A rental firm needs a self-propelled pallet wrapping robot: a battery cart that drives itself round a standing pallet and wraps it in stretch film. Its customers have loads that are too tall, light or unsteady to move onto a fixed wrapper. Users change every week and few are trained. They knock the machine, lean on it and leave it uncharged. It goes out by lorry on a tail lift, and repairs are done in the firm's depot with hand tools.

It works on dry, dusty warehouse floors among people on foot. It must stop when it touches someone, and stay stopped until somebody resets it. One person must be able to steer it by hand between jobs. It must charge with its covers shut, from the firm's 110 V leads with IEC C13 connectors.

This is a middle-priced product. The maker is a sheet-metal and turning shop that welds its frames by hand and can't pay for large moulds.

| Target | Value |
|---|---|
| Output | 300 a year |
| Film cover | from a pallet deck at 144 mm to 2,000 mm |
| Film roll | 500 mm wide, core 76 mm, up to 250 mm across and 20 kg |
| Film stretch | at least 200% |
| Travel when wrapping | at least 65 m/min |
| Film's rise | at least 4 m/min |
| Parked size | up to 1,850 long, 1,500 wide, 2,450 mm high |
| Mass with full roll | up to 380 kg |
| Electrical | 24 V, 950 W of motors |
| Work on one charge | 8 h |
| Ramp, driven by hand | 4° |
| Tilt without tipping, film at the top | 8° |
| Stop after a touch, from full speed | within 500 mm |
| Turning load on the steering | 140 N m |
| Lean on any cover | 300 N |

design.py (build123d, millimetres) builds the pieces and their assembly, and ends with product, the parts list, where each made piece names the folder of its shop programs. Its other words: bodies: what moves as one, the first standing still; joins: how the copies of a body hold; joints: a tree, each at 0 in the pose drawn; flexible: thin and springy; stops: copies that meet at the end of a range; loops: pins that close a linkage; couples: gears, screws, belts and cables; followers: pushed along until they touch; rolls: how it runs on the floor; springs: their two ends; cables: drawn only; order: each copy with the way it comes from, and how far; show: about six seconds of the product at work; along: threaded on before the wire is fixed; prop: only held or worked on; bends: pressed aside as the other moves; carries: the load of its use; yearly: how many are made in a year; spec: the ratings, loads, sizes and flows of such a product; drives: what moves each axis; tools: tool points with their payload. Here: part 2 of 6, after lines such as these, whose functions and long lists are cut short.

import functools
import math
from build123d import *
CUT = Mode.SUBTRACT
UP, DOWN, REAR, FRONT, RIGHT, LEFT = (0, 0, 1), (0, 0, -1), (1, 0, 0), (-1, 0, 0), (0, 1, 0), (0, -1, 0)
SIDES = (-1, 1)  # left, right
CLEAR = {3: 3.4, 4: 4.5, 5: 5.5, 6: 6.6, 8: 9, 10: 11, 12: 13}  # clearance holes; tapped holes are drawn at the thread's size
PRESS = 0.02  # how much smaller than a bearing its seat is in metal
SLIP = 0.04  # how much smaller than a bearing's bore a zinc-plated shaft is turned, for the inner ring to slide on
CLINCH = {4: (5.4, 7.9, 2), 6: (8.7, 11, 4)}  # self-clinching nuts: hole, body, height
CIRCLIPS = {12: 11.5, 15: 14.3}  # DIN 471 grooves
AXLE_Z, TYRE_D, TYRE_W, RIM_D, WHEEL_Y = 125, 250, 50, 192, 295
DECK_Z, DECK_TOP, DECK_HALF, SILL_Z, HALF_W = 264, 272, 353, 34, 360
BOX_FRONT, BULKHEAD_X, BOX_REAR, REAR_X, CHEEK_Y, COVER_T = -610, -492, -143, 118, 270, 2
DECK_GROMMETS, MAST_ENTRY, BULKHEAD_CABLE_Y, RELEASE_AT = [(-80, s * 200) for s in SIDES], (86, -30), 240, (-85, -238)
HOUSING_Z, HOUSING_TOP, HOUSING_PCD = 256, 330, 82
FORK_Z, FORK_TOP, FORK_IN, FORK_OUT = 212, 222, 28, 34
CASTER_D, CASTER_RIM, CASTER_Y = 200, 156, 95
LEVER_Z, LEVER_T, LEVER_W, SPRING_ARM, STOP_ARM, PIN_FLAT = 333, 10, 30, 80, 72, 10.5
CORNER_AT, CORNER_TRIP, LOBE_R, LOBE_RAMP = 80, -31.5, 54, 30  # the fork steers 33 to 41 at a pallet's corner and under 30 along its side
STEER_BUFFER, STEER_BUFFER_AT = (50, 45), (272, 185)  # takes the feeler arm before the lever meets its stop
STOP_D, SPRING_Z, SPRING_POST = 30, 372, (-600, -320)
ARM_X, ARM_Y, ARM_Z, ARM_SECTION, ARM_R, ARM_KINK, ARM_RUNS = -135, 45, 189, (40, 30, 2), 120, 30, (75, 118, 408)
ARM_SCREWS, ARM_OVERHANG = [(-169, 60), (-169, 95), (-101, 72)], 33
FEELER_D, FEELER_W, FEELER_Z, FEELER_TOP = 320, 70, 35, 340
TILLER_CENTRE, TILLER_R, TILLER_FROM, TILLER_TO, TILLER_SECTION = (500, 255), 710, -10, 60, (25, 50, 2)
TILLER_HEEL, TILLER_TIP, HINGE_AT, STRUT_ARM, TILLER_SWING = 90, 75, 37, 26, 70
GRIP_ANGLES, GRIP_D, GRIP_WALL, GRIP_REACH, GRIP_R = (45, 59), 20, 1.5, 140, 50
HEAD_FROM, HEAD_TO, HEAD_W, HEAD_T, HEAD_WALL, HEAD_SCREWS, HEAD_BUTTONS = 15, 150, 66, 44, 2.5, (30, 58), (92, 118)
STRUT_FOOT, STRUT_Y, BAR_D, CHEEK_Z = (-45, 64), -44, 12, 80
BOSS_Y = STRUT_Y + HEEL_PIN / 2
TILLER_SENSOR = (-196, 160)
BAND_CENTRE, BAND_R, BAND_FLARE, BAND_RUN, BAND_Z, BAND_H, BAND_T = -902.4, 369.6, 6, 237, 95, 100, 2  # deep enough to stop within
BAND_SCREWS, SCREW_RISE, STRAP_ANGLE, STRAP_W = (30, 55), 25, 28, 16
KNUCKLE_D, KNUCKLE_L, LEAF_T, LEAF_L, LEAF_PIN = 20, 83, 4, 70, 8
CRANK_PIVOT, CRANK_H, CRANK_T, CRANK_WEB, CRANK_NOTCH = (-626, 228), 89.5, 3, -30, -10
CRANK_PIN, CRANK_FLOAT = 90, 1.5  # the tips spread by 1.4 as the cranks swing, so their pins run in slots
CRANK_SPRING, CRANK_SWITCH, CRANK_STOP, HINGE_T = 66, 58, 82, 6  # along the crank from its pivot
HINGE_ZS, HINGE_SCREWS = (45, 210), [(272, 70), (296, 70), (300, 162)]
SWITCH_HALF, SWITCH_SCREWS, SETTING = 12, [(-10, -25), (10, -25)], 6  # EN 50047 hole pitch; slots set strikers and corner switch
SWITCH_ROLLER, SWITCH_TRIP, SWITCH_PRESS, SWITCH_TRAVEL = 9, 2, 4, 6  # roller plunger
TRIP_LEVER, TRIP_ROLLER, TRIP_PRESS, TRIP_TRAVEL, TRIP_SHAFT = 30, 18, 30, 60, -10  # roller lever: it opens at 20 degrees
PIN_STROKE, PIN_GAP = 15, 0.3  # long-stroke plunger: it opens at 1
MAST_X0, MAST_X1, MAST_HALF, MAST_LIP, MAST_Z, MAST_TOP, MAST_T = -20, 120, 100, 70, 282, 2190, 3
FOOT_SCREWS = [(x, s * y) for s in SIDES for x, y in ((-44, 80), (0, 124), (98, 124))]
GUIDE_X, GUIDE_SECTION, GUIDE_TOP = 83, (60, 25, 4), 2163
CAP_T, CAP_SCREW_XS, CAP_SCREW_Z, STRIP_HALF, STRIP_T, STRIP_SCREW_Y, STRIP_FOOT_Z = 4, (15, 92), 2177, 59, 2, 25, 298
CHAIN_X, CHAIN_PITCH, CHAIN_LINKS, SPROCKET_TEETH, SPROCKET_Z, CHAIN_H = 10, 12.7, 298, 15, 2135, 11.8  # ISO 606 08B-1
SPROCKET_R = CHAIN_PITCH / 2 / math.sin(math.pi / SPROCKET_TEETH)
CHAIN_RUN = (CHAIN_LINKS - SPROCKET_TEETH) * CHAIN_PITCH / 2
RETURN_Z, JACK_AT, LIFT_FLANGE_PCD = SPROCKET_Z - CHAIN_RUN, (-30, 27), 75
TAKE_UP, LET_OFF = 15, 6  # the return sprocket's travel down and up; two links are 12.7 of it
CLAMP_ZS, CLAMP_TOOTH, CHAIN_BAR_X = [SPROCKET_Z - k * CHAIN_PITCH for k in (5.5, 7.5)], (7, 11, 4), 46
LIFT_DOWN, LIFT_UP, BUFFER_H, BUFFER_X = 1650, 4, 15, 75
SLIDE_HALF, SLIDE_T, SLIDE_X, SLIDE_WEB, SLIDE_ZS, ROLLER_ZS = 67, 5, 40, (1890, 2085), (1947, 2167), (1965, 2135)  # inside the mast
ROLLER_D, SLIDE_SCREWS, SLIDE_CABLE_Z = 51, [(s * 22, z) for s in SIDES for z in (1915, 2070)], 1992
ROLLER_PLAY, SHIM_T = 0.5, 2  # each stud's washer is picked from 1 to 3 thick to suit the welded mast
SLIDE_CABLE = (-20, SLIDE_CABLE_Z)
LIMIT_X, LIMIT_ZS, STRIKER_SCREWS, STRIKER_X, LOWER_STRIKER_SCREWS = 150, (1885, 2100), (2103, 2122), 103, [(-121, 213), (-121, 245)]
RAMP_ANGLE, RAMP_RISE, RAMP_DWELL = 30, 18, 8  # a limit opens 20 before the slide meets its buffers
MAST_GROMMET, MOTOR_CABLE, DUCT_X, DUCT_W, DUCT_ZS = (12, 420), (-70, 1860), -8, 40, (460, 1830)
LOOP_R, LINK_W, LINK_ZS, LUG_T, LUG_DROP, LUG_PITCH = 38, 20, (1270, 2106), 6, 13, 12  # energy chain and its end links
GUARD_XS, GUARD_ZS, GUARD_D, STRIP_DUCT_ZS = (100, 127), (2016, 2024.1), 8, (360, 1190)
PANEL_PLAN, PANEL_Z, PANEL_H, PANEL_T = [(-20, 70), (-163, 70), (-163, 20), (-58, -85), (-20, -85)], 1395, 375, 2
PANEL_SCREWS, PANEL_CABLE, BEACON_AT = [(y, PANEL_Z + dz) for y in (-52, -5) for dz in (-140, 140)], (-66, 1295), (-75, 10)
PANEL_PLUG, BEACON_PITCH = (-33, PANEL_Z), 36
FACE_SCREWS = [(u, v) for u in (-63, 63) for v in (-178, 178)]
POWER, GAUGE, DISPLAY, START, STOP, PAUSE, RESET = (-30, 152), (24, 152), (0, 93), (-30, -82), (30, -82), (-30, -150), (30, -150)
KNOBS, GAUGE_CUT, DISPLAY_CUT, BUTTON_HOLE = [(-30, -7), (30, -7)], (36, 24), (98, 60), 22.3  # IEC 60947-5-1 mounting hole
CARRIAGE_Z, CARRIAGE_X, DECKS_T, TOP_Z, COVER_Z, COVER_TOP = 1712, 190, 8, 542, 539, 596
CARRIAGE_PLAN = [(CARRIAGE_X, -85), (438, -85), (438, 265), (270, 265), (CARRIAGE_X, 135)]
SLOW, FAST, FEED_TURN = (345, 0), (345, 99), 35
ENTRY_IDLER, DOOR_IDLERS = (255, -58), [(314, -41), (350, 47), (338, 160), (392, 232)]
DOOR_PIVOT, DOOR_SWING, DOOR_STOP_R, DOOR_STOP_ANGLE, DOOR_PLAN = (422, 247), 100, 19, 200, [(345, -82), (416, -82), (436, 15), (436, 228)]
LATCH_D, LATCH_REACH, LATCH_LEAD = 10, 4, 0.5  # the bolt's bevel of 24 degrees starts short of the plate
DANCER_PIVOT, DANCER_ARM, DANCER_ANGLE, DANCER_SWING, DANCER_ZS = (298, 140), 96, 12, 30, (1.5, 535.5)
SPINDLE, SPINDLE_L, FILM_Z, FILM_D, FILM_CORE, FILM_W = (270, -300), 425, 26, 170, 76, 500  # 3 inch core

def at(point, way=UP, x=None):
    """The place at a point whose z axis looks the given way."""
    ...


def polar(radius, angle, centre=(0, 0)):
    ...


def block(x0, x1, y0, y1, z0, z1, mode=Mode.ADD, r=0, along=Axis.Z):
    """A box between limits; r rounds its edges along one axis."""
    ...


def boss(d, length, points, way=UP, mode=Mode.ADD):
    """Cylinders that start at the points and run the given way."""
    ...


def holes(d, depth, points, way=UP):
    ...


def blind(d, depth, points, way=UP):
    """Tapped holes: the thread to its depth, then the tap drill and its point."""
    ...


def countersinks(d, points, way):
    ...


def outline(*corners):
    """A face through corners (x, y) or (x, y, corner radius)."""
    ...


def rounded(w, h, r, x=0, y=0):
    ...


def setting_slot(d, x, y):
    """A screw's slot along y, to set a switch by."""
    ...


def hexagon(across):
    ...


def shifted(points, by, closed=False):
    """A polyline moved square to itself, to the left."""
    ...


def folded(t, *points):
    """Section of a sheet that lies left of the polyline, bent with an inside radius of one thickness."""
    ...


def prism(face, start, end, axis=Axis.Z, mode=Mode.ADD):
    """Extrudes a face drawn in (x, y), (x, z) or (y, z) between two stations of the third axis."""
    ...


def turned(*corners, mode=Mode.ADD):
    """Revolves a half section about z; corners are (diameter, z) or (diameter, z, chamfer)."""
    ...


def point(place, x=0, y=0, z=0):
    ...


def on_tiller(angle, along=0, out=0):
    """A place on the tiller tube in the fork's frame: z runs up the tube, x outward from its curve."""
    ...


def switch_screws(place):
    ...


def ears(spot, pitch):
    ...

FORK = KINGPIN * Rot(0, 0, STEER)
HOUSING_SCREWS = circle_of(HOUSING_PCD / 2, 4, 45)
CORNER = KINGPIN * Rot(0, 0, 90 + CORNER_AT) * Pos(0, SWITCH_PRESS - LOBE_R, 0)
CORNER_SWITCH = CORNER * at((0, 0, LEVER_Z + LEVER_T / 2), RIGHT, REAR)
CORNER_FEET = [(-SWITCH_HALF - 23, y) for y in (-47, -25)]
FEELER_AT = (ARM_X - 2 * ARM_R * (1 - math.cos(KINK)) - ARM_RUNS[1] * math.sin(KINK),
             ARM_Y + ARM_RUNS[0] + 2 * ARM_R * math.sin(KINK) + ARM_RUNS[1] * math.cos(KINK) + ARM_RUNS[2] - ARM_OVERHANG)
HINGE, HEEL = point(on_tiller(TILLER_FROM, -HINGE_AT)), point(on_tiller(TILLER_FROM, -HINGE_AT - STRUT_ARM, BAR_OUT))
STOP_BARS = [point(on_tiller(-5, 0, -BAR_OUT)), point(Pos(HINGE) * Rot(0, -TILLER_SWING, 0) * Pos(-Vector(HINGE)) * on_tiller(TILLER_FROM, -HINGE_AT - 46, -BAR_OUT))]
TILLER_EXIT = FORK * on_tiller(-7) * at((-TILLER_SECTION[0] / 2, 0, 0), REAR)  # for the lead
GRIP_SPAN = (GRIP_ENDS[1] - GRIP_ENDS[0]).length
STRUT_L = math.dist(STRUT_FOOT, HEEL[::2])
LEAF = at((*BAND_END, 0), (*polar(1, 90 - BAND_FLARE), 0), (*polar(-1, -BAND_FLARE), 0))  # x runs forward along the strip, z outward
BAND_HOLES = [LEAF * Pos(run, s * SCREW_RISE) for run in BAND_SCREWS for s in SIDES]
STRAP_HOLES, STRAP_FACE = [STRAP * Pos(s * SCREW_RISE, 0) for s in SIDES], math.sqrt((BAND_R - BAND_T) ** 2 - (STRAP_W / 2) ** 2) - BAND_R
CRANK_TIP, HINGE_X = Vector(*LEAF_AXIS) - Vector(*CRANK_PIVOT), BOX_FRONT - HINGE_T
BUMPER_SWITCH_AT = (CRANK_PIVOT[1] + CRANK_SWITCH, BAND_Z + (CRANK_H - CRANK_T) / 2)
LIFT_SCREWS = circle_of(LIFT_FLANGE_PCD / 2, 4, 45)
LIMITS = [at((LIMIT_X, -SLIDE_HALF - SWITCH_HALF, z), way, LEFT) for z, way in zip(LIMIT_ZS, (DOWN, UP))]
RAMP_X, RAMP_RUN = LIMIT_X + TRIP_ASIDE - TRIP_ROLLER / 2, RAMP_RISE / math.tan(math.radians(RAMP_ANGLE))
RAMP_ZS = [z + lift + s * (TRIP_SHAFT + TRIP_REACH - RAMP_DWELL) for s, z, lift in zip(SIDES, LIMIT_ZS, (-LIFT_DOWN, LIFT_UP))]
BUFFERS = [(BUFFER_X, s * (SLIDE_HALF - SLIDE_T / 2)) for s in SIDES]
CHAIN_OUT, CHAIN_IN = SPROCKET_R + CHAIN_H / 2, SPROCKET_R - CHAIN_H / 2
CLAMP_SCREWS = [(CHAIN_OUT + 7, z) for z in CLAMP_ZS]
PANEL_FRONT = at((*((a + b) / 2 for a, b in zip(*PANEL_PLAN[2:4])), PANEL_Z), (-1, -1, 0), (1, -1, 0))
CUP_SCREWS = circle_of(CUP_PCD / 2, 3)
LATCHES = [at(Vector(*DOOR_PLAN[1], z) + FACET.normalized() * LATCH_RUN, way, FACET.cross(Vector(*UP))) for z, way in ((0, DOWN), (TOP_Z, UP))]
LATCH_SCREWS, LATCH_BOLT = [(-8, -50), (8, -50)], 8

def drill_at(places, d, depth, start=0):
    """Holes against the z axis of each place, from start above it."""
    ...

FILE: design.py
def make_bumper_bracket():
    """The leaf of the hinge at each end of the strip."""
    with BuildPart() as part:
        prism(rounded(LEAF_L, KNUCKLE_L, 3, LEAF_L / 2), -BAND_T - LEAF_T, -BAND_T)
        drill_at([LEAF.inverse() * hole for hole in BAND_HOLES], CLEAR[6], BAND_T + LEAF_T)
    return part.part


def make_bumper_strap():
    """Stiffens the nose; its edges lie on the strip's curve."""
    with BuildPart() as part:
        prism(rounded(BAND_H - 6, STRAP_W, 2), STRAP_FACE - LEAF_T, STRAP_FACE)
        holes(CLEAR[6], 10, [(s * SCREW_RISE, 0, 0) for s in SIDES], DOWN)
    return part.part


def make_knuckle():
    return sleeve(8.2, KNUCKLE_D, KNUCKLE_L)


def make_hinge_plate():
    """Carries one end of the bumper with its spring and switch; turned round, it serves the other side."""
    x, y = -HINGE_T / 2, CRANK_PIVOT[1]
    with BuildPart() as part:
        prism(outline(*[(u, v, 4) for u, v in zip((y - 12, y + CRANK_STOP, y + CRANK_STOP, y - 12), sorted(2 * HINGE_ZS))]), x, -x, Axis.X)
        holes(CLEAR[6], HINGE_T, [(x, *p) for p in HINGE_SCREWS], REAR)
        holes(6, HINGE_T, [(x, y + CRANK_SPRING, BAND_Z)], REAR)
        holes(8, HINGE_T, [(x, *STEER_BUFFER_AT)], REAR)
        holes(12, HINGE_T, [(x, *BUMPER_SWITCH_AT)], REAR)  # M12 x 1
    return part.part


def make_bumper_crank():
    """Lets one end of the bumper give by itself; x runs rearward from its pivot, y outward."""
    h, root, end = CRANK_H / 2, CRANK_WEB + 8, CRANK_TIP.Y + 8
    flange = outline((root, -10), (9, -10, 8), (9, 8, 8), (CRANK_NOTCH, 28, 6), (CRANK_NOTCH, CRANK_SWITCH + 8, 3), (0, CRANK_STOP - 6), (0, end, 8),
                     (root, end, 8))
    with BuildPart() as part:
        prism(folded(CRANK_T, (root, h), (CRANK_WEB, h), (CRANK_WEB, -h), (root, -h)), -10, CRANK_STOP, Axis.Y)
        for z in (-h, h - CRANK_T):
            prism(flange, z, z + CRANK_T)
        holes(8.2, CRANK_H, [(0, 0, -h)])
        prism(rounded(8.3, 8.3 + CRANK_FLOAT, 4.14, CRANK_TIP.X, CRANK_TIP.Y - CRANK_FLOAT / 2), -h, h, mode=CUT)
        prism(rounded(13, 9, 4.49, CRANK_SPRING - 1.6), CRANK_WEB, CRANK_WEB + CRANK_T, Axis.X, CUT)
        holes(12, CRANK_T, [(CRANK_WEB, y - CRANK_PIVOT[1], s * (z - BAND_Z)) for y, z in HINGE_SCREWS[:2] for s in SIDES], REAR)  # for the key
    return part.part


def make_steering_buffer():
    d, high = STEER_BUFFER
    with BuildPart() as part:
        revolve(Plane.XZ.location * outline((0, 0), (d / 2, 0), (d / 2, 3), (d / 3, high, 14), (0, high)), Axis.Z)
        turned((0, -10), (8, -10, 0.6), (8, 0), (0, 0))
    return part.part


def coil(outer, wire, length):
    """A coil spring is drawn as the room that it takes."""
    with BuildPart() as part:
        boss(outer, length, [(0, 0, 0)])
        holes(outer - 2 * wire, length, [(0, 0, 0)])
    return part.part


BUMPER_COIL = (12.5, 1.2, HINGE_X - CRANK_PIVOT[0] - CRANK_WEB - CRANK_T)


def make_bumper_spring():
    return coil(*BUMPER_COIL)


def switch_case():
    """Below the head of an EN 50047 switch; it lies on x = -SWITCH_HALF."""
    block(-SWITCH_HALF, SWITCH_HALF, -15, 15, -67, -18, r=2)
    boss(12, 6, [(0, 0, -67)], DOWN)
    holes(CLEAR[4], 2 * SWITCH_HALF, [(-SWITCH_HALF, *p) for p in SWITCH_SCREWS], REAR)


def make_limit_switch():
    """The origin is the tip of the plunger's roller."""
    with BuildPart() as part:
        switch_case()
        block(-10, 10, -11, 11, -18, -10, r=3)
        holes(10.1, 12 + SWITCH_TRAVEL, [(0, 0, -10)], DOWN)
    return part.part


def make_switch_plunger():
    """One piece with its roller."""
    with BuildPart() as part:
        turned((0, -22), (10, -22), (10, -5, 1), (0, -5))
        boss(SWITCH_ROLLER, 4, [(0, -2, -SWITCH_ROLLER / 2)], RIGHT)
    return part.part


def make_lever_switch():
    with BuildPart() as part:
        switch_case()
        block(-SWITCH_HALF, SWITCH_HALF, -11, 11, -18, TRIP_SHAFT + 9, r=3)
        holes(6.1, 18, [(SWITCH_HALF, 0, TRIP_SHAFT)], FRONT)
    return part.part


def make_switch_lever():
    """One piece with its roller, simplified; z is its shaft."""
    face = SWITCH_HALF + 1
    with BuildPart() as part:
        boss(6, 18.9, [(0, 0, face)], DOWN)
        prism(rounded(TRIP_LEVER + 12, 12, 5.99, TRIP_LEVER / 2), face, face + 3)
        boss(6, 2, [(TRIP_LEVER, 0, face + 3)])
        boss(TRIP_ROLLER, 9, [(TRIP_LEVER, 0, face + 5)])
    return part.part


def make_guard_switch():
    """Screws into a plate by its M12 x 1 barrel; the origin is its pin's tip."""
    z = -PIN_STROKE
    with BuildPart() as part:
        turned((6.1, z), (12, z, 0.5), (12, z - 24), (18, z - 24, 1), (18, z - 55, 1), (10, z - 55), (10, z - 61), (0, z - 61), (0, z - 29), (6.1, z - 29))
    return part.part


def make_guard_pin():
    with BuildPart() as part:
        turned((0, -PIN_STROKE - 14), (6, -PIN_STROKE - 14), (6, 0, 1.5), (0, 0))
    return part.part


# ---------------------------------------------------------------- steering, feeler and tiller

def make_steering_housing():
    """Seats for two 6205 bearings."""
    z0, z1, seat = HOUSING_Z, HOUSING_TOP, 52 - PRESS
    with BuildPart() as part:
        turned((seat, z0, 0.5), (62, z0, 1), (62, DECK_TOP), (100, DECK_TOP, 0.5), (100, DECK_TOP + 10, 0.5), (64, DECK_TOP + 10), (64, z1, 1),
               (seat, z1, 0.5), (seat, z1 - 15), (44, z1 - 15), (44, z0 + 15), (seat, z0 + 15))
        holes(CLEAR[8], 10, [(*p, DECK_TOP) for p in HOUSING_SCREWS])
    return part.part


PIN_SHOULDER, PIN_TOP = LEVER_Z + LEVER_T - 1, LEVER_Z + LEVER_T + 17


def make_kingpin(milled=True):
    """Hollow for the tiller cable; the square drives the lever."""
    with BuildPart() as part:
        turned((10, FORK_Z, 0.5), (25, FORK_Z, 1), (25, FORK_TOP), (32, FORK_TOP, 0.5), (32, HOUSING_Z, 0.5), (25, HOUSING_Z), (25, PIN_SHOULDER, 0.5),
               (20, PIN_SHOULDER), (20, PIN_TOP, 1.2), (10, PIN_TOP, 0.5))
        if milled:
            prism(Face(rounded(40, 40, 0).outer_wire(), [rounded(2 * PIN_FLAT, 2 * PIN_FLAT, 0).outer_wire()]), LEVER_Z - 1, PIN_TOP, mode=CUT)
    return part.part


def sleeve(bore, d, length):
    with BuildPart() as part:
        turned((bore, 0, 0.3), (d, 0, 0.3), (d, length, 0.3), (bore, length, 0.3))
    return part.part


def make_kingpin_sleeve():
    return sleeve(25.2, 32, HOUSING_TOP - HOUSING_Z - 30)


def make_kingpin_collar():
    return tube(32, 3.4, LEVER_Z - HOUSING_TOP)


def make_steering_lever():
    """The rear arm takes the spring, the front arm meets the stops, and the lobe between them lifts the corner switch."""
    w, roller = LEVER_W / 2, SWITCH_ROLLER / 2
    tripped = polar(-roller, -LOBE_RAMP, (LOBE_R - SWITCH_PRESS + SWITCH_TRIP + roller, 0))
    ramp = [polar(run, 90 - LOBE_RAMP, tripped) for run in (-30, 20)]
    with BuildPart() as part:
        with BuildSketch():
            Circle(LOBE_R)
            add(Rot(0, 0, CORNER_AT - CORNER_TRIP) * outline((0, 0), *ramp, polar(70, 20)), mode=Mode.INTERSECT)
        extrude(amount=LEVER_T)
        prism(outline((SPRING_ARM + w, -w, 14), (SPRING_ARM + w, w, 14), (45, w, 20), (0, 28, 60), (-45, w, 20), (-STOP_ARM - w, w, 4),
                      (-STOP_ARM - w, -w, 4), (-45, -w, 20), (0, -28, 60), (45, -w, 20)), 0, LEVER_T)
        with BuildSketch():
            Circle(12.6)
            Rectangle(2 * PIN_FLAT + 0.3, 2 * PIN_FLAT + 0.3, mode=Mode.INTERSECT)
        extrude(amount=LEVER_T, mode=CUT)
        holes(10.3, LEVER_T, [(SPRING_ARM, 0, 0)])
    return part.part


def make_steering_stop():
    top = LEVER_Z + LEVER_T - DECK_TOP
    with BuildPart() as part:
        turned((0, -7), (16, -7, 1), (16, 0), (STOP_D, 0), (STOP_D, top, 1), (0, top))
    return part.part


def hook_neck(d, neck, z, width):
    """The top of a pin, with a groove for a spring's hook at height z."""
    return [(d, z - width / 2), (neck, z - width / 2), (neck, z + width / 2), (d, z + width / 2), (d, z + width / 2 + 3, 0.5), (0, z + width / 2 + 3)]


def make_spring_pin(drilled=True):
    with BuildPart() as part:
        turned((0, -24), (10, -24, 1), (10, 0), (20, 0, 0.5), *hook_neck(20, 14, SPRING_Z - LEVER_Z - LEVER_T, 7))
        if drilled:  # for a tommy bar
            holes(5, 20, [(0, -10, 16)], RIGHT)
    return part.part


def make_spring_post():
    with BuildPart() as part:
        turned((0, -7), (16, -7, 1), (16, 0), (20, 0), *hook_neck(20, 14, SPRING_Z - DECK_TOP, 7))
    return part.part


def hooked(a, b, neck, outer, wire):
    """Place and sizes of a spring whose hooks lie round two upright pins."""
    way, over = (Vector(b) - Vector(a)).normalized(), (neck + wire) / 2
    return at(Vector(a) - way * over, way, way.cross(Vector(*UP))), (outer, wire, math.dist(a, b) + 2 * over)


def pull_coil(outer, wire, length):
    """A tension spring: the room that its coils take, and a loop at each end; length is between the middles of the loops' wire."""
    mean = outer - wire
    with BuildPart() as part:
        boss(outer, length - 2 * mean + 1.2 * wire, [(0, 0, mean - 0.6 * wire)])
        holes(outer - 2 * wire, length - 2 * mean - 1.2 * wire, [(0, 0, mean + 0.6 * wire)])
        with Locations(*[at((0, 0, z), RIGHT) for z in (mean / 2, length - mean / 2)]):
            Torus(mean / 2, wire / 2)
        block(-outer, outer, -outer, outer, 0, length, Mode.INTERSECT)
    return part.part


STEER_HOOKS = point(FORK, SPRING_ARM, 0, SPRING_Z), (*SPRING_POST, SPRING_Z)
STEER_SPRING, STEER_COIL = hooked(*STEER_HOOKS, 14, 52, 6)


def make_steering_spring():
    return pull_coil(*STEER_COIL)


def make_corner_bracket():
    with BuildPart() as part:
        prism(folded(4, (-SWITCH_HALF - 34, DECK_TOP), (-SWITCH_HALF, DECK_TOP), (-SWITCH_HALF, LEVER_Z + 25)), -58, -14, Axis.Y)
        for foot in CORNER_FEET:
            prism(setting_slot(6, *foot), DECK_TOP, DECK_TOP + 4, mode=CUT)
        drill_at([CORNER.inverse() * p for p in switch_screws(CORNER_SWITCH)], 4, 30)
    return part.part


def make_fork_top():
    with BuildPart() as part:
        prism(outline((45, -42, 25), (45, 42, 25), (-55, 42, 20), (-90, 108, 10), (-182, 108, 10), (-182, -42, 6)), FORK_Z, FORK_TOP)
        holes(25.3, 10, [(0, 0, FORK_Z)])
        holes(8, 10, [(*p, FORK_Z) for p in ARM_SCREWS])
    return part.part


def make_fork_cheek():
    """The gas spring's boss swings under its lower edge."""
    with BuildPart() as part:
        prism(outline((40, FORK_Z), (40, 48, 25), (-70, 48, 20), (-125, CHEEK_Z, 20), (-210, CHEEK_Z, 16), (-202, FORK_Z, 6)), 0, FORK_OUT - FORK_IN, Axis.Y)
        holes(8, 6, [(TILLER_SENSOR[0], 0, TILLER_SENSOR[1])], RIGHT)  # M8 x 1
        holes(25.3, 6, [(0, 0, CASTER_D / 2)], RIGHT)
        holes(BAR_D + 0.2, 6, STOP_BARS, RIGHT)
        holes(10.5, 6, [HINGE], RIGHT)
        holes(6, 6, [(STRUT_FOOT[0], 0, STRUT_FOOT[1])], RIGHT)
    return part.part


def make_stop_bar():
    with BuildPart() as part:
        boss(BAR_D, 2 * FORK_OUT, [(0, 0, -FORK_OUT)])
    return part.part


AXLE_SHOULDER, AXLE_END = CASTER_Y + 4, CASTER_Y + 43.5


def make_front_axle():
    """Seats for 6204 bearings."""
    with BuildPart() as part:
        turned((0, -AXLE_END), (20, -AXLE_END, 1), (20, -AXLE_SHOULDER), (25, -AXLE_SHOULDER, 0.5), (25, AXLE_SHOULDER, 0.5), (20, AXLE_SHOULDER),
               (20, AXLE_END, 1), (0, AXLE_END))
        blind(8, 18, [(0, 0, -AXLE_END)])
        blind(8, 18, [(0, 0, AXLE_END)], DOWN)
    return part.part


def make_wheel_spacer():
    """Takes the end screw's pull from one inner ring to the other."""
    return sleeve(20.2, 26, 12)


def make_front_wheel_centre():
    seat = 47 - PRESS
    with BuildPart() as part:
        turned((seat, 2), (60, 2), (64, 17), (CASTER_RIM - 14, 17), (CASTER_RIM - 10, 0), (CASTER_RIM, 0), (CASTER_RIM, TYRE_W), (CASTER_RIM - 8, TYRE_W),
               (CASTER_RIM - 14, 45), (60, 45), (58, 48), (seat, 48), (seat, 30), (40, 30), (40, 18), (seat, 18))
    return part.part


def bent(section, radius, *runs):
    """Sweeps a section (x toward the first bend) along z; runs are straights, with bend angles in the xz plane between them."""
    here = Location()
    for k, run in enumerate(runs):
        if k % 2:
            centre = math.copysign(radius, run)
            revolve(here * section, Axis(point(here, centre), Vector(point(here, 0, centre)) - here.position), abs(run))
            here = here * Pos(centre, 0, 0) * Rot(0, run, 0) * Pos(-centre, 0, 0)
        else:
            extrude(here * section, amount=run, dir=Vector(point(here, 0, 0, 1)) - here.position)
            here = here * Pos(0, 0, run)


def box_tube(w, h, wall):
    return Face(rounded(w, h, 1.5 * wall).outer_wire(), [rounded(w - 2 * wall, h - 2 * wall, wall / 2).outer_wire()])


ARM_PATH = (ARM_RUNS[0], ARM_KINK, ARM_RUNS[1], -ARM_KINK, ARM_RUNS[2])
ARM = FORK * at((ARM_X, ARM_Y, ARM_Z), RIGHT, FRONT)


def make_feeler_arm():
    with BuildPart() as part:
        bent(box_tube(*ARM_SECTION), ARM_R, *ARM_PATH)
        holes(25, 40, [(ARM_X - FEELER_AT[0], -20, FEELER_AT[1] - ARM_Y)], RIGHT)
    return part.part


def make_arm_flange():
    with BuildPart() as part:
        prism(outline((-182, 42, 6), (-88, 42, 6), (-88, 85, 10), (-105, 108, 10), (-182, 108, 10)), ARM_Z + ARM_SECTION[1] / 2, FORK_Z)
        holes(CLEAR[8], 20, [(*p, FORK_Z) for p in ARM_SCREWS], DOWN)
    return part.part


def make_tube_plug():
    w, h, wall = ARM_SECTION
    with BuildPart() as part:
        prism(rounded(w, h, 1.5 * wall), 0, 4)
        prism(rounded(w - 2 * wall + 0.08, h - 2 * wall + 0.08, wall / 2), -12, 0)
        prism(rounded(w - 8, h - 8, 1), -12, 0, mode=CUT)
    return part.part


CLAMP_Z = ARM_Z + ARM_SECTION[1] / 2


def make_feeler_clamp():
    with BuildPart() as part:
        turned((20.2, CLAMP_Z - 35, 0.3), (24.8, CLAMP_Z - 35, 0.5), (24.8, CLAMP_Z), (36, CLAMP_Z, 0.5), (36, CLAMP_Z + 28, 1), (20.2, CLAMP_Z + 28, 0.5))
        holes(8, 20, [(0, 0, CLAMP_Z + 17)], LEFT)
    return part.part


def make_feeler_spindle():
    """Seats for 6202 bearings."""
    with BuildPart() as part:
        turned((0, FEELER_Z + 6.5), (15, FEELER_Z + 6.5, 0.7), (15, FEELER_Z + 65), (20, FEELER_Z + 65, 0.5), (20, FEELER_TOP, 1.5), (0, FEELER_TOP))
        blind(6, 14, [(0, 0, FEELER_Z + 6.5)])
    return part.part


def make_feeler_spacer():
    return sleeve(15.2, 20, 37)


def make_feeler_centre():
    rim, seat = FEELER_D - 60, 34.95
    with BuildPart() as part:
        turned((seat, 4), (50, 4), (54, 31), (rim - 14, 31), (rim - 10, 0), (rim, 0), (rim, FEELER_W), (rim - 10, FEELER_W), (rim - 14, 39), (54, 39),
               (50, 66), (seat, 66), (seat, 54), (29, 54), (29, 17), (seat, 17))
    return part.part


TILLER = FORK * on_tiller(TILLER_FROM, -TILLER_HEEL) * Rot(0, 0, 180)
TILLER_PATH = (TILLER_HEEL, TILLER_TO - TILLER_FROM, TILLER_TIP)
GRIP_PATH = (GRIP_REACH - GRIP_R, 90, GRIP_SPAN - 2 * GRIP_R, 90, GRIP_REACH - GRIP_R)


def make_tiller_tube():
    tip = (FORK.inverse() * TILLER).inverse() * on_tiller(TILLER_TO)
    with BuildPart() as part:
        bent(box_tube(*TILLER_SECTION), TILLER_R, *TILLER_PATH)
        holes(14, 60, [(0, -30, TILLER_HEEL - HINGE_AT)], RIGHT)
        drill_at([TILLER.inverse() * TILLER_EXIT], 14, 2, 5)
        drill_at([tip * at((0, 30, z), RIGHT) for z in HEAD_SCREWS], 3.5, 60)
    return part.part


def make_hinge_bush():
    return sleeve(10.2, 14, 2 * FORK_IN - 0.6)


def make_strut_boss():
    """Lies across the tube's front face, so that the gas spring keeps an arm of 21 or more over the whole swing, and reaches out to its eye."""
    length = TILLER_SECTION[1] / 2 - BOSS_Y
    with BuildPart() as part:
        turned((0, 0), (BAR_D, 0, 0.5), (BAR_D, length, 0.5), (0, length))
        blind(6, 14, [(0, 0, 0)])
    return part.part


def make_grip():
    with BuildPart() as part:
        pipe = Face(Wire.make_circle(GRIP_D / 2), [Wire.make_circle(GRIP_D / 2 - GRIP_WALL)])
        bent(pipe, GRIP_R, *GRIP_PATH)
    return part.part


def head_lump(wall=0):
    """Half of the head as a solid, or the room inside its wall; y runs up the tube, z = 0 is the joint between the halves."""
    side = [(17 - wall, HEAD_FROM + wall, 4 - wall), (HEAD_T / 2 - wall, 75, 120), (HEAD_T / 2 - wall, HEAD_TO - wall, 9 - wall)]
    lump = Solid.extrude_taper(outline(*side, *[(-x, y, r) for x, y, r in side[::-1]]), (0, 0, HEAD_W / 2 - wall), 1)
    return lump.fillet(3.4 - wall, lump.faces().sort_by(Axis.Z)[-1].edges())


def make_tiller_head():
    """One of two like halves; its end wall and rib straddle the tube."""
    t, w, _ = TILLER_SECTION
    with BuildPart() as part:
        add(head_lump())
        add(head_lump(HEAD_WALL), mode=CUT)
        prism(outline((TILLER_TIP - 6.6, 0), (TILLER_TIP - 5.4, 0), (TILLER_TIP - 5, HEAD_W / 2 - 2), (TILLER_TIP - 7, HEAD_W / 2 - 2)), -19.6, 19.6, Axis.X)
        with Locations(*[(0, y, w / 2) for y in HEAD_SCREWS]):
            Cone(4, 4.2, (HEAD_W - w) / 2 - 1, align=(Align.CENTER, Align.CENTER, Align.MIN))
        fillet([e for e in part.edges().filter_by(GeomType.CIRCLE) if e.is_closed and abs(e.arc_center.Z - HEAD_W / 2 + HEAD_WALL) < 0.01], 1)
        prism(outline((-t / 2 - 0.6, 0), (t / 2 + 0.6, 0), (t / 2 + 0.15, w / 2), (-t / 2 - 0.15, w / 2)), 0, TILLER_TIP, Axis.Y, CUT)
        holes(CLEAR[4], HEAD_W, [(0, y, 0) for y in HEAD_SCREWS])
        holes(16.3, HEAD_W, [(0, y, 0) for y in HEAD_BUTTONS])
        holes(16.3, 10, [(0, HEAD_TO, 0)], LEFT)
    return part.part


def make_strut_case():
    """Gas spring 8/19; x is the axis of its eyes."""
    with BuildPart() as part:
        boss(16, 10, [(-5, 0, 0)], REAR)
        boss(8, 12, [(0, 0, 0)])
        turned((0, 11), (19, 11, 1.5), (19, 105, 1.5), (8.1, 105), (8.1, 20), (0, 20))
        holes(8.1, 10, [(-5, 0, 0)], REAR)
    return part.part


def make_strut_rod():
    with BuildPart() as part:
        boss(8, STRUT_L - 60, [(0, 0, 60)])
        boss(16, 10, [(-5, 0, STRUT_L)], REAR)
        holes(8.1, 10, [(-5, 0, STRUT_L)], REAR)
    return part.part

# ---------------------------------------------------------------- mast and lift

def make_mast():
    x0, x1, y = MAST_X0, MAST_X1, MAST_HALF
    front = lambda points: [(x0, *p) for p in points]
    with BuildPart() as part:
        prism(folded(MAST_T, (x1, MAST_LIP), (x1, y), (x0, y), (x0, -y), (x1, -y), (x1, -MAST_LIP)), MAST_Z, MAST_TOP)
        holes(30, MAST_T, front([(0, SPROCKET_Z)]), REAR)
        holes(17, MAST_T, front([MOTOR_CABLE, PANEL_CABLE]), REAR)
        holes(CLINCH[4][0], MAST_T, front(ears(PANEL_PLUG, 64)), REAR)
        holes(CLEAR[6], MAST_T, front([(u, SPROCKET_Z + v) for u, v in LIFT_SCREWS]), REAR)
        holes(CLINCH[6][0], MAST_T, front(PANEL_SCREWS), REAR)
        prism(rounded(12.4, 12.4 + TAKE_UP + LET_OFF, 6.19, 0, RETURN_Z + (LET_OFF - TAKE_UP) / 2), x0, x0 + MAST_T, Axis.X, CUT)
        for s in SIDES:
            holes(CLEAR[4], MAST_T, [(x, s * y, CAP_SCREW_Z) for x in CAP_SCREW_XS], (0, -s, 0))
        holes(32, MAST_T, [(MAST_GROMMET[0], -y, MAST_GROMMET[1])], RIGHT)
        holes(CLEAR[4], MAST_T, [(STRIKER_X, -y, z) for z in STRIKER_SCREWS], RIGHT)
    return part.part


def make_mast_foot():
    with BuildPart() as part:
        prism(outline((-62, -104, 10), (-20, -142, 10), (MAST_X1, -142, 10), (MAST_X1, 142, 10), (-20, 142, 10), (-62, 104, 10)), DECK_TOP, MAST_Z)
        holes(CLEAR[10], 10, [(*p, DECK_TOP) for p in FOOT_SCREWS])
        holes(40, 10, [(*MAST_ENTRY, DECK_TOP)])
        holes(8, 10, [(*JACK_AT, DECK_TOP)])
        holes(4, 10, [(*p, DECK_TOP) for p in BUFFERS])
    return part.part


def make_guide():
    """The channel's inside corners have a radius of 4, which the rollers' chamfers clear; drawn sharp."""
    w, h, wall = GUIDE_SECTION
    with BuildPart() as part:
        block(-w / 2, w / 2, 0, h, 0, GUIDE_TOP - MAST_Z)
        block(wall - w / 2, w / 2 - wall, wall, h, 0, GUIDE_TOP - MAST_Z, CUT)
        holes(3, wall, [(STRIKER_X - GUIDE_X, 0, z - MAST_Z) for z in STRIKER_SCREWS], RIGHT)
    return part.part


def make_strip_lug():
    with BuildPart() as part:
        prism(outline((-40, MAST_Z), (40, MAST_Z), (40, STRIP_FOOT_Z + 12, 4), (-40, STRIP_FOOT_Z + 12, 4)), MAST_X1 - STRIP_T - 5, MAST_X1 - STRIP_T, Axis.X)
        holes(4, 10, [(MAST_X1, s * STRIP_SCREW_Y, STRIP_FOOT_Z) for s in SIDES], FRONT)
    return part.part


def make_rear_strip():
    """Closes the mast between the slide's cheeks and carries the energy chain's fixed end."""
    x, y = MAST_X1, STRIP_HALF
    with BuildPart() as part:
        prism(folded(STRIP_T, (x - 15, -y), (x, -y), (x, y), (x - 15, y)), MAST_Z + 1, MAST_TOP - 5)
        prism(outline((x - 15, MAST_Z + 1), (x - 10, MAST_Z + 1), (x - 15, MAST_Z + 10)), -y, y, Axis.Y, CUT)  # lead-in past the slide
        holes(CLEAR[4], STRIP_T, [(x, s * STRIP_SCREW_Y, z) for s in SIDES for z in (STRIP_FOOT_Z, CAP_SCREW_Z)], FRONT)
    return part.part


def make_mast_cap():
    y, x0, x1, low, t = MAST_HALF - MAST_T, MAST_X0 + 2 * MAST_T + 0.5, MAST_X1 - STRIP_T, CAP_SCREW_Z - 11, CAP_T
    with BuildPart() as part:
        prism(folded(t, (y, low), (y, MAST_TOP), (-y, MAST_TOP), (-y, low)), x0, x1 - 3 * t, Axis.X)
        prism(folded(t, (x1, low), (x1, MAST_TOP), (x1 - 4 * t, MAST_TOP)), -45, 45, Axis.Y)
        for s in SIDES:
            holes(4, t, [(x, s * y, CAP_SCREW_Z) for x in CAP_SCREW_XS], (0, -s, 0))
        holes(4, t, [(x1, s * STRIP_SCREW_Y, CAP_SCREW_Z) for s in SIDES], FRONT)
        holes(4, t, [(*p, MAST_TOP) for p in BUFFERS], DOWN)
    return part.part


def make_upper_striker():
    """A ramp swings the switch's lever aside, and the straight above it lets the carriage run on."""
    x, y, z, top = STRIKER_X - 9, -MAST_HALF - 3, RAMP_ZS[1], STRIKER_SCREWS[1] + 12
    with BuildPart() as part:
        prism(outline((x, z - RAMP_RUN, 4), (RAMP_X - RAMP_RISE, z - RAMP_RUN), (RAMP_X, z, 5), (RAMP_X, top, 4), (x, top, 4)), y, y + 3, Axis.Y)
        for h in STRIKER_SCREWS:
            prism(setting_slot(3, STRIKER_X, h), y, y + 3, Axis.Y, CUT)
    return part.part


def make_lower_striker():
    x, y, z, low = REAR_X + 3, -MAST_HALF, RAMP_ZS[0], LOWER_STRIKER_SCREWS[0][1] - 13
    start = RAMP_X - RAMP_RISE
    with BuildPart() as part:
        prism(folded(3, (start, y), (x, y), (x, y - 32)), low, z + RAMP_RUN)
        prism(outline((start, low), (RAMP_X, low, 4), (RAMP_X, z, 5), (start, z + RAMP_RUN)), y - 3, y, Axis.Y)
        for screw in LOWER_STRIKER_SCREWS:
            prism(setting_slot(5, *screw), x, x + 3, Axis.X, CUT)
    return part.part


def make_slide_web():
    y = SLIDE_HALF - SLIDE_T
    face = lambda points: [(CARRIAGE_X, *p) for p in points]
    with BuildPart() as part:
        block(CARRIAGE_X - SLIDE_T, CARRIAGE_X, -y, y, *SLIDE_WEB)
        holes(CLEAR[8], SLIDE_T, face(SLIDE_SCREWS), FRONT)
        holes(12, SLIDE_T, face(CLAMP_SCREWS), FRONT)  # for the key
        holes(32, SLIDE_T, face([SLIDE_CABLE]), FRONT)
    return part.part


def make_slide_cheek():
    """Passes beside the rear strip and carries two rollers inside the mast; drawn as the left one."""
    y, (z0, z1), (w0, w1), (x0, x1) = -SLIDE_HALF, SLIDE_ZS, SLIDE_WEB, GUARD_XS
    low, high = GUARD_ZS[0] - GUARD_D / 2, GUARD_ZS[1] + GUARD_D / 2
    with BuildPart() as part:
        prism(outline((SLIDE_X, z0, 6), (MAST_X1 + 12, z0, 6), (MAST_X1 + 12, w0, 6), (CARRIAGE_X, w0), (CARRIAGE_X, w1), (MAST_X1 - 12, w1, 10),
                      (MAST_X1 - 12, z1, 6), (SLIDE_X, z1, 6)), y, y + SLIDE_T, Axis.Y)
        holes(10.2, SLIDE_T, [(GUIDE_X, y, z) for z in ROLLER_ZS], RIGHT)
        holes(17, SLIDE_T, [(LIMIT_X, y, SLIDE_CABLE_Z)], RIGHT)
        prism(outline((x0 - 32, low, 5), (x1 + 22, low, 5), (x1 + 22, high, 5), (x0, high, 5), (x0 - 12, high + 18, 5), (x0 - 32, high + 18, 5)),
              y, y + SLIDE_T, Axis.Y, CUT)  # the cables pass the mast's slot in here, each in a guard tube
        drill_at([p for switch in LIMITS for p in switch_screws(switch)], 4, 30)
    return part.part


def make_cable_guard():
    return sleeve(GUARD_D - 2, GUARD_D, GUARD_XS[1] - GUARD_XS[0])


def make_link_lug():
    """Carries an end of the energy chain: one lies on the rear strip, one stands on the right cheek."""
    with BuildPart() as part:
        block(-LUG_T, 0, -LINK_W / 2, SLIDE_HALF - SLIDE_T - LOOP_R, -14, 14)
        holes(4, LUG_T, [(0, 0, s * LUG_PITCH / 2) for s in SIDES], FRONT)
    return part.part


def make_end_link():
    """The cables are tied to its tongue."""
    w = LINK_W
    with BuildPart() as part:
        block(0, w, -w / 2, w / 2, 0, w, r=1)
        block(0, 3, 1 - w / 2, w / 2 - 1, -2 * LUG_DROP, 0)
        block(3, w - 3, 3 - w / 2, w / 2 - 3, 0, w, CUT)
        holes(CLEAR[4], 3, [(0, 0, s * LUG_PITCH / 2 - LUG_DROP) for s in SIDES], REAR)
    return part.part


def make_mast_duct():
    """Keeps the lift's and the panel's cables off the chain; the panel's leaves by the window."""
    y, (z0, z1) = MAST_T - MAST_HALF, DUCT_ZS
    with BuildPart() as part:
        prism(Pos(DUCT_X + DUCT_W / 2, y + DUCT_W / 2) * box_tube(DUCT_W, DUCT_W, 1.5), z0, z1)
        block(DUCT_X, DUCT_X + 2, PANEL_CABLE[0] - 6.5, PANEL_CABLE[0] + 6.5, PANEL_CABLE[1] - 14, PANEL_CABLE[1] + 14, CUT)
    return part.part


def make_strip_duct():
    with BuildPart() as part:
        prism(Pos(MAST_X1 - STRIP_T - LINK_W / 2, -LOOP_R) * box_tube(LINK_W, LINK_W, 1.5), *STRIP_DUCT_ZS)
    return part.part


def make_chain_bar():
    with BuildPart() as part:
        block(CHAIN_BAR_X, CHAIN_BAR_X + 8, SLIDE_T - SLIDE_HALF, SLIDE_HALF - SLIDE_T, CLAMP_ZS[1] - 25, CLAMP_ZS[0] + 25)
        holes(CLEAR[6], 8, [(CHAIN_BAR_X, *p) for p in CLAMP_SCREWS], REAR)
    return part.part


def make_chain_keeper():
    """Backs the chain, so that it can't leave the clamp's teeth."""
    (top, low), x = CLAMP_ZS, CHAIN_BAR_X
    with BuildPart() as part:
        prism(outline((0, low - 8, 4), (x, low - 17), (x, top + 17), (0, top + 8, 4)), CHAIN_IN - 8.3, CHAIN_IN - 0.3, Axis.Y)
    return part.part


def make_chain_clamp():
    """Three teeth reach between the chain's rollers."""
    (top, low), (across, high, thick) = CLAMP_ZS, CLAMP_TOOTH
    with BuildPart() as part:
        block(0, CHAIN_BAR_X, CHAIN_OUT, CHAIN_OUT + 14, low - 8, top + 8)
        for z in (low, low + CHAIN_PITCH, top):
            block(CHAIN_X - across / 2, CHAIN_X + across / 2, CHAIN_OUT - high, CHAIN_OUT, z - thick / 2, z + thick / 2)
        blind(6, 14, [(CHAIN_BAR_X, *p) for p in CLAMP_SCREWS], FRONT)
    return part.part


def circlip_end(d, z):
    """A shaft's end from the groove at z, with a lead-in that opens the circlip."""
    groove, seat = CIRCLIPS[d], d - SLIP
    return [(seat, z), (groove, z), (groove, z + 1.1), (seat, z + 1.1), (seat, z + 3.5, 0.8), (0, z + 3.5)]


def make_roller_stud():
    """Seat for a 6201 bearing, groove for a DIN 471 circlip."""
    with BuildPart() as part:
        turned((0, -19), (10, -19, 1), (10, SHIM_T), (17, SHIM_T, 0.5), (17, 8, 0.5), (12 - SLIP, 8), *circlip_end(12, 18))
    return part.part


def make_slide_roller():
    """Its rim runs between the guide's flanges, its face guides sideways on the web, which also keeps it on its bearing."""
    face = MAST_HALF - MAST_T - GUIDE_SECTION[2] - SLIDE_HALF - ROLLER_PLAY
    with BuildPart() as part:
        turned((31.95, 7, 0.5), (ROLLER_D, 7, 1), (ROLLER_D, face, 4), (26, face, 0.5), (26, 18), (31.95, 18))
    return part.part


def sprocket_teeth():
    """08B teeth: a seat for each roller and a flank that lets it out."""
    step, seat = 360 / SPROCKET_TEETH, 4.35
    with BuildSketch() as teeth:
        Circle(SPROCKET_R + 4)
        for k in range(SPROCKET_TEETH):
            with Locations(Rot(0, 0, k * step) * Pos(SPROCKET_R, 0)):
                Circle(seat, mode=CUT)
                add(outline((-1.8, -3.95), (5, -7), (5, 7), (-1.8, 3.95)), mode=CUT)
    return teeth.sketch.face()


CHAIN_PLANE = CHAIN_X - MAST_X0


def make_drive_sprocket():
    with BuildPart() as part:
        prism(sprocket_teeth(), CHAIN_PLANE - 3.6, CHAIN_PLANE + 3.6)
        turned((0, 6), (44, 6, 1), (44, CHAIN_PLANE), (0, CHAIN_PLANE))
        holes(18, 40, [(0, 0, 0)])
        block(0, 11.8, -3, 3, 0, 40, CUT)
    return part.part


def make_return_sprocket():
    with BuildPart() as part:
        prism(sprocket_teeth(), CHAIN_PLANE - 3.6, CHAIN_PLANE + 3.6)
        boss(44, 14, [(0, 0, CHAIN_PLANE - 5.5)])
        holes(35 - PRESS, 11, [(0, 0, CHAIN_PLANE - 5.5)])
        holes(30, 20, [(0, 0, CHAIN_PLANE)])
    return part.part


def make_return_stud():
    """Seat for a 6202 bearing, groove for a DIN 471 circlip."""
    z = CHAIN_PLANE - 5.5
    with BuildPart() as part:
        turned((0, -36), (12, -36, 1.2), (12, MAST_T), (25, MAST_T, 0.5), (25, z - 4, 0.5), (20, z - 4), (20, z), (15 - SLIP, z), *circlip_end(15, z + 11))
    return part.part


def make_tension_block():
    with BuildPart() as part:
        block(MAST_X0 - 20, MAST_X0, -18, JACK_AT[1] + 13, RETURN_Z - 12.5, RETURN_Z + 12.5)
        holes(12.5, 20, [(MAST_X0, 0, RETURN_Z)], FRONT)
        holes(CLEAR[8], 25, [(*JACK_AT, RETURN_Z - 12.5)])
    return part.part


def make_chain():
    """Side plates drawn as two bands, simplified; the origin is the middle of the top sprocket."""
    step = 360 / SPROCKET_TEETH
    down = [(SPROCKET_R, -k * CHAIN_PITCH) for k in range(1, int(CHAIN_RUN / CHAIN_PITCH) + 1)]
    up = [(-x, -CHAIN_RUN - y) for x, y in down]
    rollers = down + up + [polar(SPROCKET_R, k * step) for k in range(8)] + [polar(SPROCKET_R, 180 + k * step, (0, -CHAIN_RUN)) for k in range(8)]
    with BuildPart() as part:
        for z in (-7.5, 3.9):
            with BuildSketch(Plane.XY.offset(z)):
                with Locations((0, -CHAIN_RUN / 2)):
                    SlotCenterToCenter(CHAIN_RUN, 2 * CHAIN_OUT, rotation=90)
                    SlotCenterToCenter(CHAIN_RUN, 2 * CHAIN_IN, rotation=90, mode=CUT)
            extrude(amount=3.6)
        boss(8.5, 7.8, [(*p, -3.9) for p in rollers])
    return part.part


def make_lift_gearmotor():
    """Worm reducer over its motor; z is the output, with the mounting flange on z = 0."""
    worm, mid = -28, -63
    with BuildPart() as part:
        boss(90, 8, [(0, 0, 0)], DOWN)
        boss(62, 14, [(0, 0, -8)], DOWN)
        block(-50, 40, -46, 48, mid - 32, mid + 36, r=6)
        boss(74, 84, [(0, 0, mid + 42)], DOWN)
        for x, y in ((-55, 38), (-55, -36), (45, 38), (45, -36)):  # feet
            for z in (mid - 30, mid + 30):
                block(x, x - math.copysign(18, x), y - 12, y + 12, z - 8, z + 8, r=2, along=Axis.X)
        boss(18, 4, [(-50, -10, mid)], FRONT)  # oil plug
        boss(56, 12, [(worm, -44, mid)], LEFT)
        block(worm - 45, worm + 45, -76, -54, mid - 45, mid + 42, r=8, along=Axis.Y)
        boss(84, 112, [(worm, -76, mid)], LEFT)
        boss(86, 40, [(worm, -188, mid)], LEFT)
        boss(22, 6, [(worm - 41, -205, mid)], FRONT)  # brush cap
        boss(16, 10, [(worm, -228, mid)], LEFT)  # cable gland
        holes(22.1, 96, [(0, 0, 0)], DOWN)
        holes(6, 8, [(*p, 0) for p in LIFT_SCREWS], DOWN)
    return part.part


def make_lift_shaft():
    end = CHAIN_PLANE + 3
    with BuildPart() as part:
        turned((0, -95.9), (22, -95.9), (22, 6), (18, 6), (18, end, 0.7), (0, end))
        prism(rounded(6, 22, 2.99, 0, 19), 5.5, 10, Axis.X, CUT)  # DIN 6885 keyway
        blind(6, 14, [(0, 0, end)], DOWN)
    return part.part


def make_buffer():
    with BuildPart() as part:
        turned((0, -5), (4, -5, 0.4), (4, 0), (15, 0), (14, BUFFER_H, 1), (0, BUFFER_H))
    return part.part


def grommet(hole, wall):
    lip = hole + (4 if hole > 20 else 2)
    with BuildPart() as part:
        turned((hole - 6, -2), (hole + 5, -2, 1), (hole + 5, 0), (hole, 0), (hole, wall), (lip, wall), (lip - 2, wall + 2), (hole - 6, wall + 2))
    return part.part


# ---------------------------------------------------------------- panel

def make_panel_wrap():
    with BuildPart() as part:
        prism(folded(PANEL_T, *PANEL_PLAN), PANEL_Z - PANEL_H / 2, PANEL_Z + PANEL_H / 2)
        extrude(PANEL_FRONT * rounded(108, 340, 6), amount=-PANEL_T, mode=CUT)
        drill_at([PANEL_FRONT * Pos(*p) for p in FACE_SCREWS], CLINCH[4][0], PANEL_T)
    return part.part


def make_panel_back():
    """Back, top and bottom of the panel box, welded into its wrap."""
    z0, z1, inside = PANEL_Z - PANEL_H / 2, PANEL_Z + PANEL_H / 2, shifted(PANEL_PLAN, PANEL_T)
    with BuildPart() as part:
        prism(folded(PANEL_T, (-170, z0), (MAST_X0, z0), (MAST_X0, z1), (-170, z1)), -90, 80, Axis.Y)
        prism(outline((0, inside[0][1]), *[(*p, 2.5) for p in inside[1:-1]], (0, inside[-1][1])), z0, z1, mode=Mode.INTERSECT)
        holes(CLEAR[6], PANEL_T, [(MAST_X0, *p) for p in PANEL_SCREWS], FRONT)
        holes(24, PANEL_T, [(MAST_X0, *PANEL_CABLE)], FRONT)
        holes(CLEAR[4], PANEL_T, [(MAST_X0, *p) for p in ears(PANEL_PLUG, 64)], FRONT)
        holes(12.5, PANEL_T, [(*BEACON_AT, z1)], DOWN)
        holes(CLINCH[4][0], PANEL_T, [(*p, z1) for p in ears(BEACON_AT, BEACON_PITCH)], DOWN)
    return part.part


DIAL_TICKS = [(polar(15, a, knob), polar(21, a, knob)) for knob in KNOBS for a in range(-60, 241, 30)]


def make_panel_face():
    with BuildPart() as part:
        prism(rounded(142, PANEL_H - 4, 4), -PANEL_T, 0)
        holes(BUTTON_HOLE, PANEL_T, [(*p, 0) for p in (POWER, START, STOP, PAUSE, RESET)], DOWN)
        holes(10.3, PANEL_T, [(*p, 0) for p in KNOBS], DOWN)
        holes(CLEAR[4], PANEL_T, [(*p, 0) for p in FACE_SCREWS], DOWN)
        holes(CLEAR[3], PANEL_T, [(*p, 0) for p in ears(GAUGE, 46)], DOWN)
        prism(rounded(*GAUGE_CUT, 2, *GAUGE), -PANEL_T, 0, mode=CUT)
        prism(rounded(*DISPLAY_CUT, 2, *DISPLAY), -PANEL_T, 0, mode=CUT)
        for a, b in DIAL_TICKS:
            prism(outline(*shifted([a, b], 0.08), *shifted([b, a], 0.08)), -0.3, 0, mode=CUT)
    return part.part


def button_body(d):
    """Bezel and threaded barrel of a push button; the panel's face is z = 0."""
    with BuildPart() as part:
        turned((0, -d - 4), (d, -d - 4, 1), (d, 0), (d * 1.3, 0), (d * 1.25, 5, 0.8), (d, 5), (d, 2), (0, 2))
    return part.part


def button_cap(d):
    with BuildPart() as part:
        turned((0, 2), (d, 2), (d, 6.5, 1), (0, 6.5))
    return part.part


def button_nut(d):
    with BuildPart() as part:
        prism(hexagon(d + 3), 0, 4)
        holes(d, 4, [(0, 0, 0)])
    return part.part


def make_stop_mushroom():
    with BuildPart() as part:
        revolve(Plane.XZ.location * outline((0, 2), (11, 2), (11, 15), (20, 15, 1), (20, 27, 6), (0, 29)), Axis.Z)
    return part.part


def make_small_mushroom():
    with BuildPart() as part:
        revolve(Plane.XZ.location * outline((0, 2), (8, 2), (8, 9), (13, 9, 1), (13, 16, 4), (0, 17)), Axis.Z)
    return part.part


def make_stop_plate():
    with BuildPart() as part:
        prism(rounded(40, 56, 2, 0, 8), 0, 1)
        holes(BUTTON_HOLE, 1, [(0, 0, 0)])
    return part.part


def make_potentiometer():
    """Its shoulder lies on z = 0, behind the panel."""
    with BuildPart() as part:
        turned((0, -13), (24, -13, 1), (24, 0), (10, 0), (10, 9), (6, 9), (6, 20, 0.5), (0, 20))
    return part.part


def make_knob():
    with BuildPart() as part:
        turned((20, 2.5), (26, 2.5), (26, 5), (21, 7), (19, 22, 1), (0, 22), (0, 20), (6, 20), (6, 10), (20, 8.5))
    return part.part


def make_gauge():
    w, h = GAUGE_CUT
    with BuildPart() as part:
        prism(outline((-29, 0, 2), (-19, -16, 2), (19, -16, 2), (29, 0, 2), (19, 16, 2), (-19, 16, 2)), 0, 3)
        prism(rounded(w - 0.4, h - 0.4, 2), -30, 0)
        prism(rounded(26, 7, 1), 2.5, 3, mode=CUT)
        holes(CLEAR[3], 3, [(*p, 0) for p in ears((0, 0), 46)])
    return part.part


def make_display():
    w, h = DISPLAY_CUT
    with BuildPart() as part:
        prism(rounded(w + 14, h + 12, 3), 0, 4)
        prism(rounded(w - 0.4, h - 0.4, 2), -28, 0)
        for s in SIDES:  # sprung catches
            prism(outline((s * (h / 2 - 1), -PANEL_T), (s * (h / 2 + 0.5), -PANEL_T), (s * (h / 2 - 1), -12)), -10, 10, Axis.X)
        prism(rounded(w - 12, 38, 1), 3, 4, mode=CUT)
    return part.part


def make_display_glass():
    with BuildPart() as part:
        prism(rounded(DISPLAY_CUT[0] - 12, 38, 1), 3, 3.8)
    return part.part


def make_beacon_base():
    with BuildPart() as part:
        turned((0, -6), (12, -6, 1), (12, 0), (52, 0), (56, 9), (48, 9), (48, 11), (48.8, 11), (47, 13), (0, 13))
        holes(CLEAR[4], 13, [(*p, 0) for p in ears((0, 0), BEACON_PITCH)])
    return part.part


def make_beacon_lens():
    """Snaps onto the base, over its screws."""
    with BuildPart() as part:
        revolve(Plane.XZ.location * outline((24, 9), (36, 9, 1), (34, 48, 7), (0, 49), (0, 46), (31, 45, 4), (33, 11, 0.5), (24, 11)), Axis.Z)
    return part.part


# ---------------------------------------------------------------- carriage

def plate_holes(z, outer, way):
    """What base and top plate share; outer is the face away from the rollers, way points into the plate from it."""
    through = lambda points: [(*p[:2], z) for p in points]
    holes(62.3, DECKS_T, through([SLOW, FAST]))
    holes(5, DECKS_T, through([(c[0] + x, c[1] + y) for c in (SLOW, FAST) for x, y in CUP_SCREWS]))
    holes(12, DECKS_T, through([DOOR_PIVOT, DANCER_PIVOT]))
    holes(LATCH_D + 0.5, DECKS_T, through([point(LATCHES[0], LATCH_BOLT)]))
    holes(CLEAR[5], DECKS_T, through([ENTRY_IDLER]))
    countersinks(5, [(*ENTRY_IDLER, outer)], way)


def base_outline():
    front, rear, *right = CARRIAGE_PLAN
    x, y = SPINDLE
    return outline((*front, 6), (x - 54, y - 52, 48), (x + 42, y - 52, 48), (*rear, 6), *[(*p, 6) for p in right])
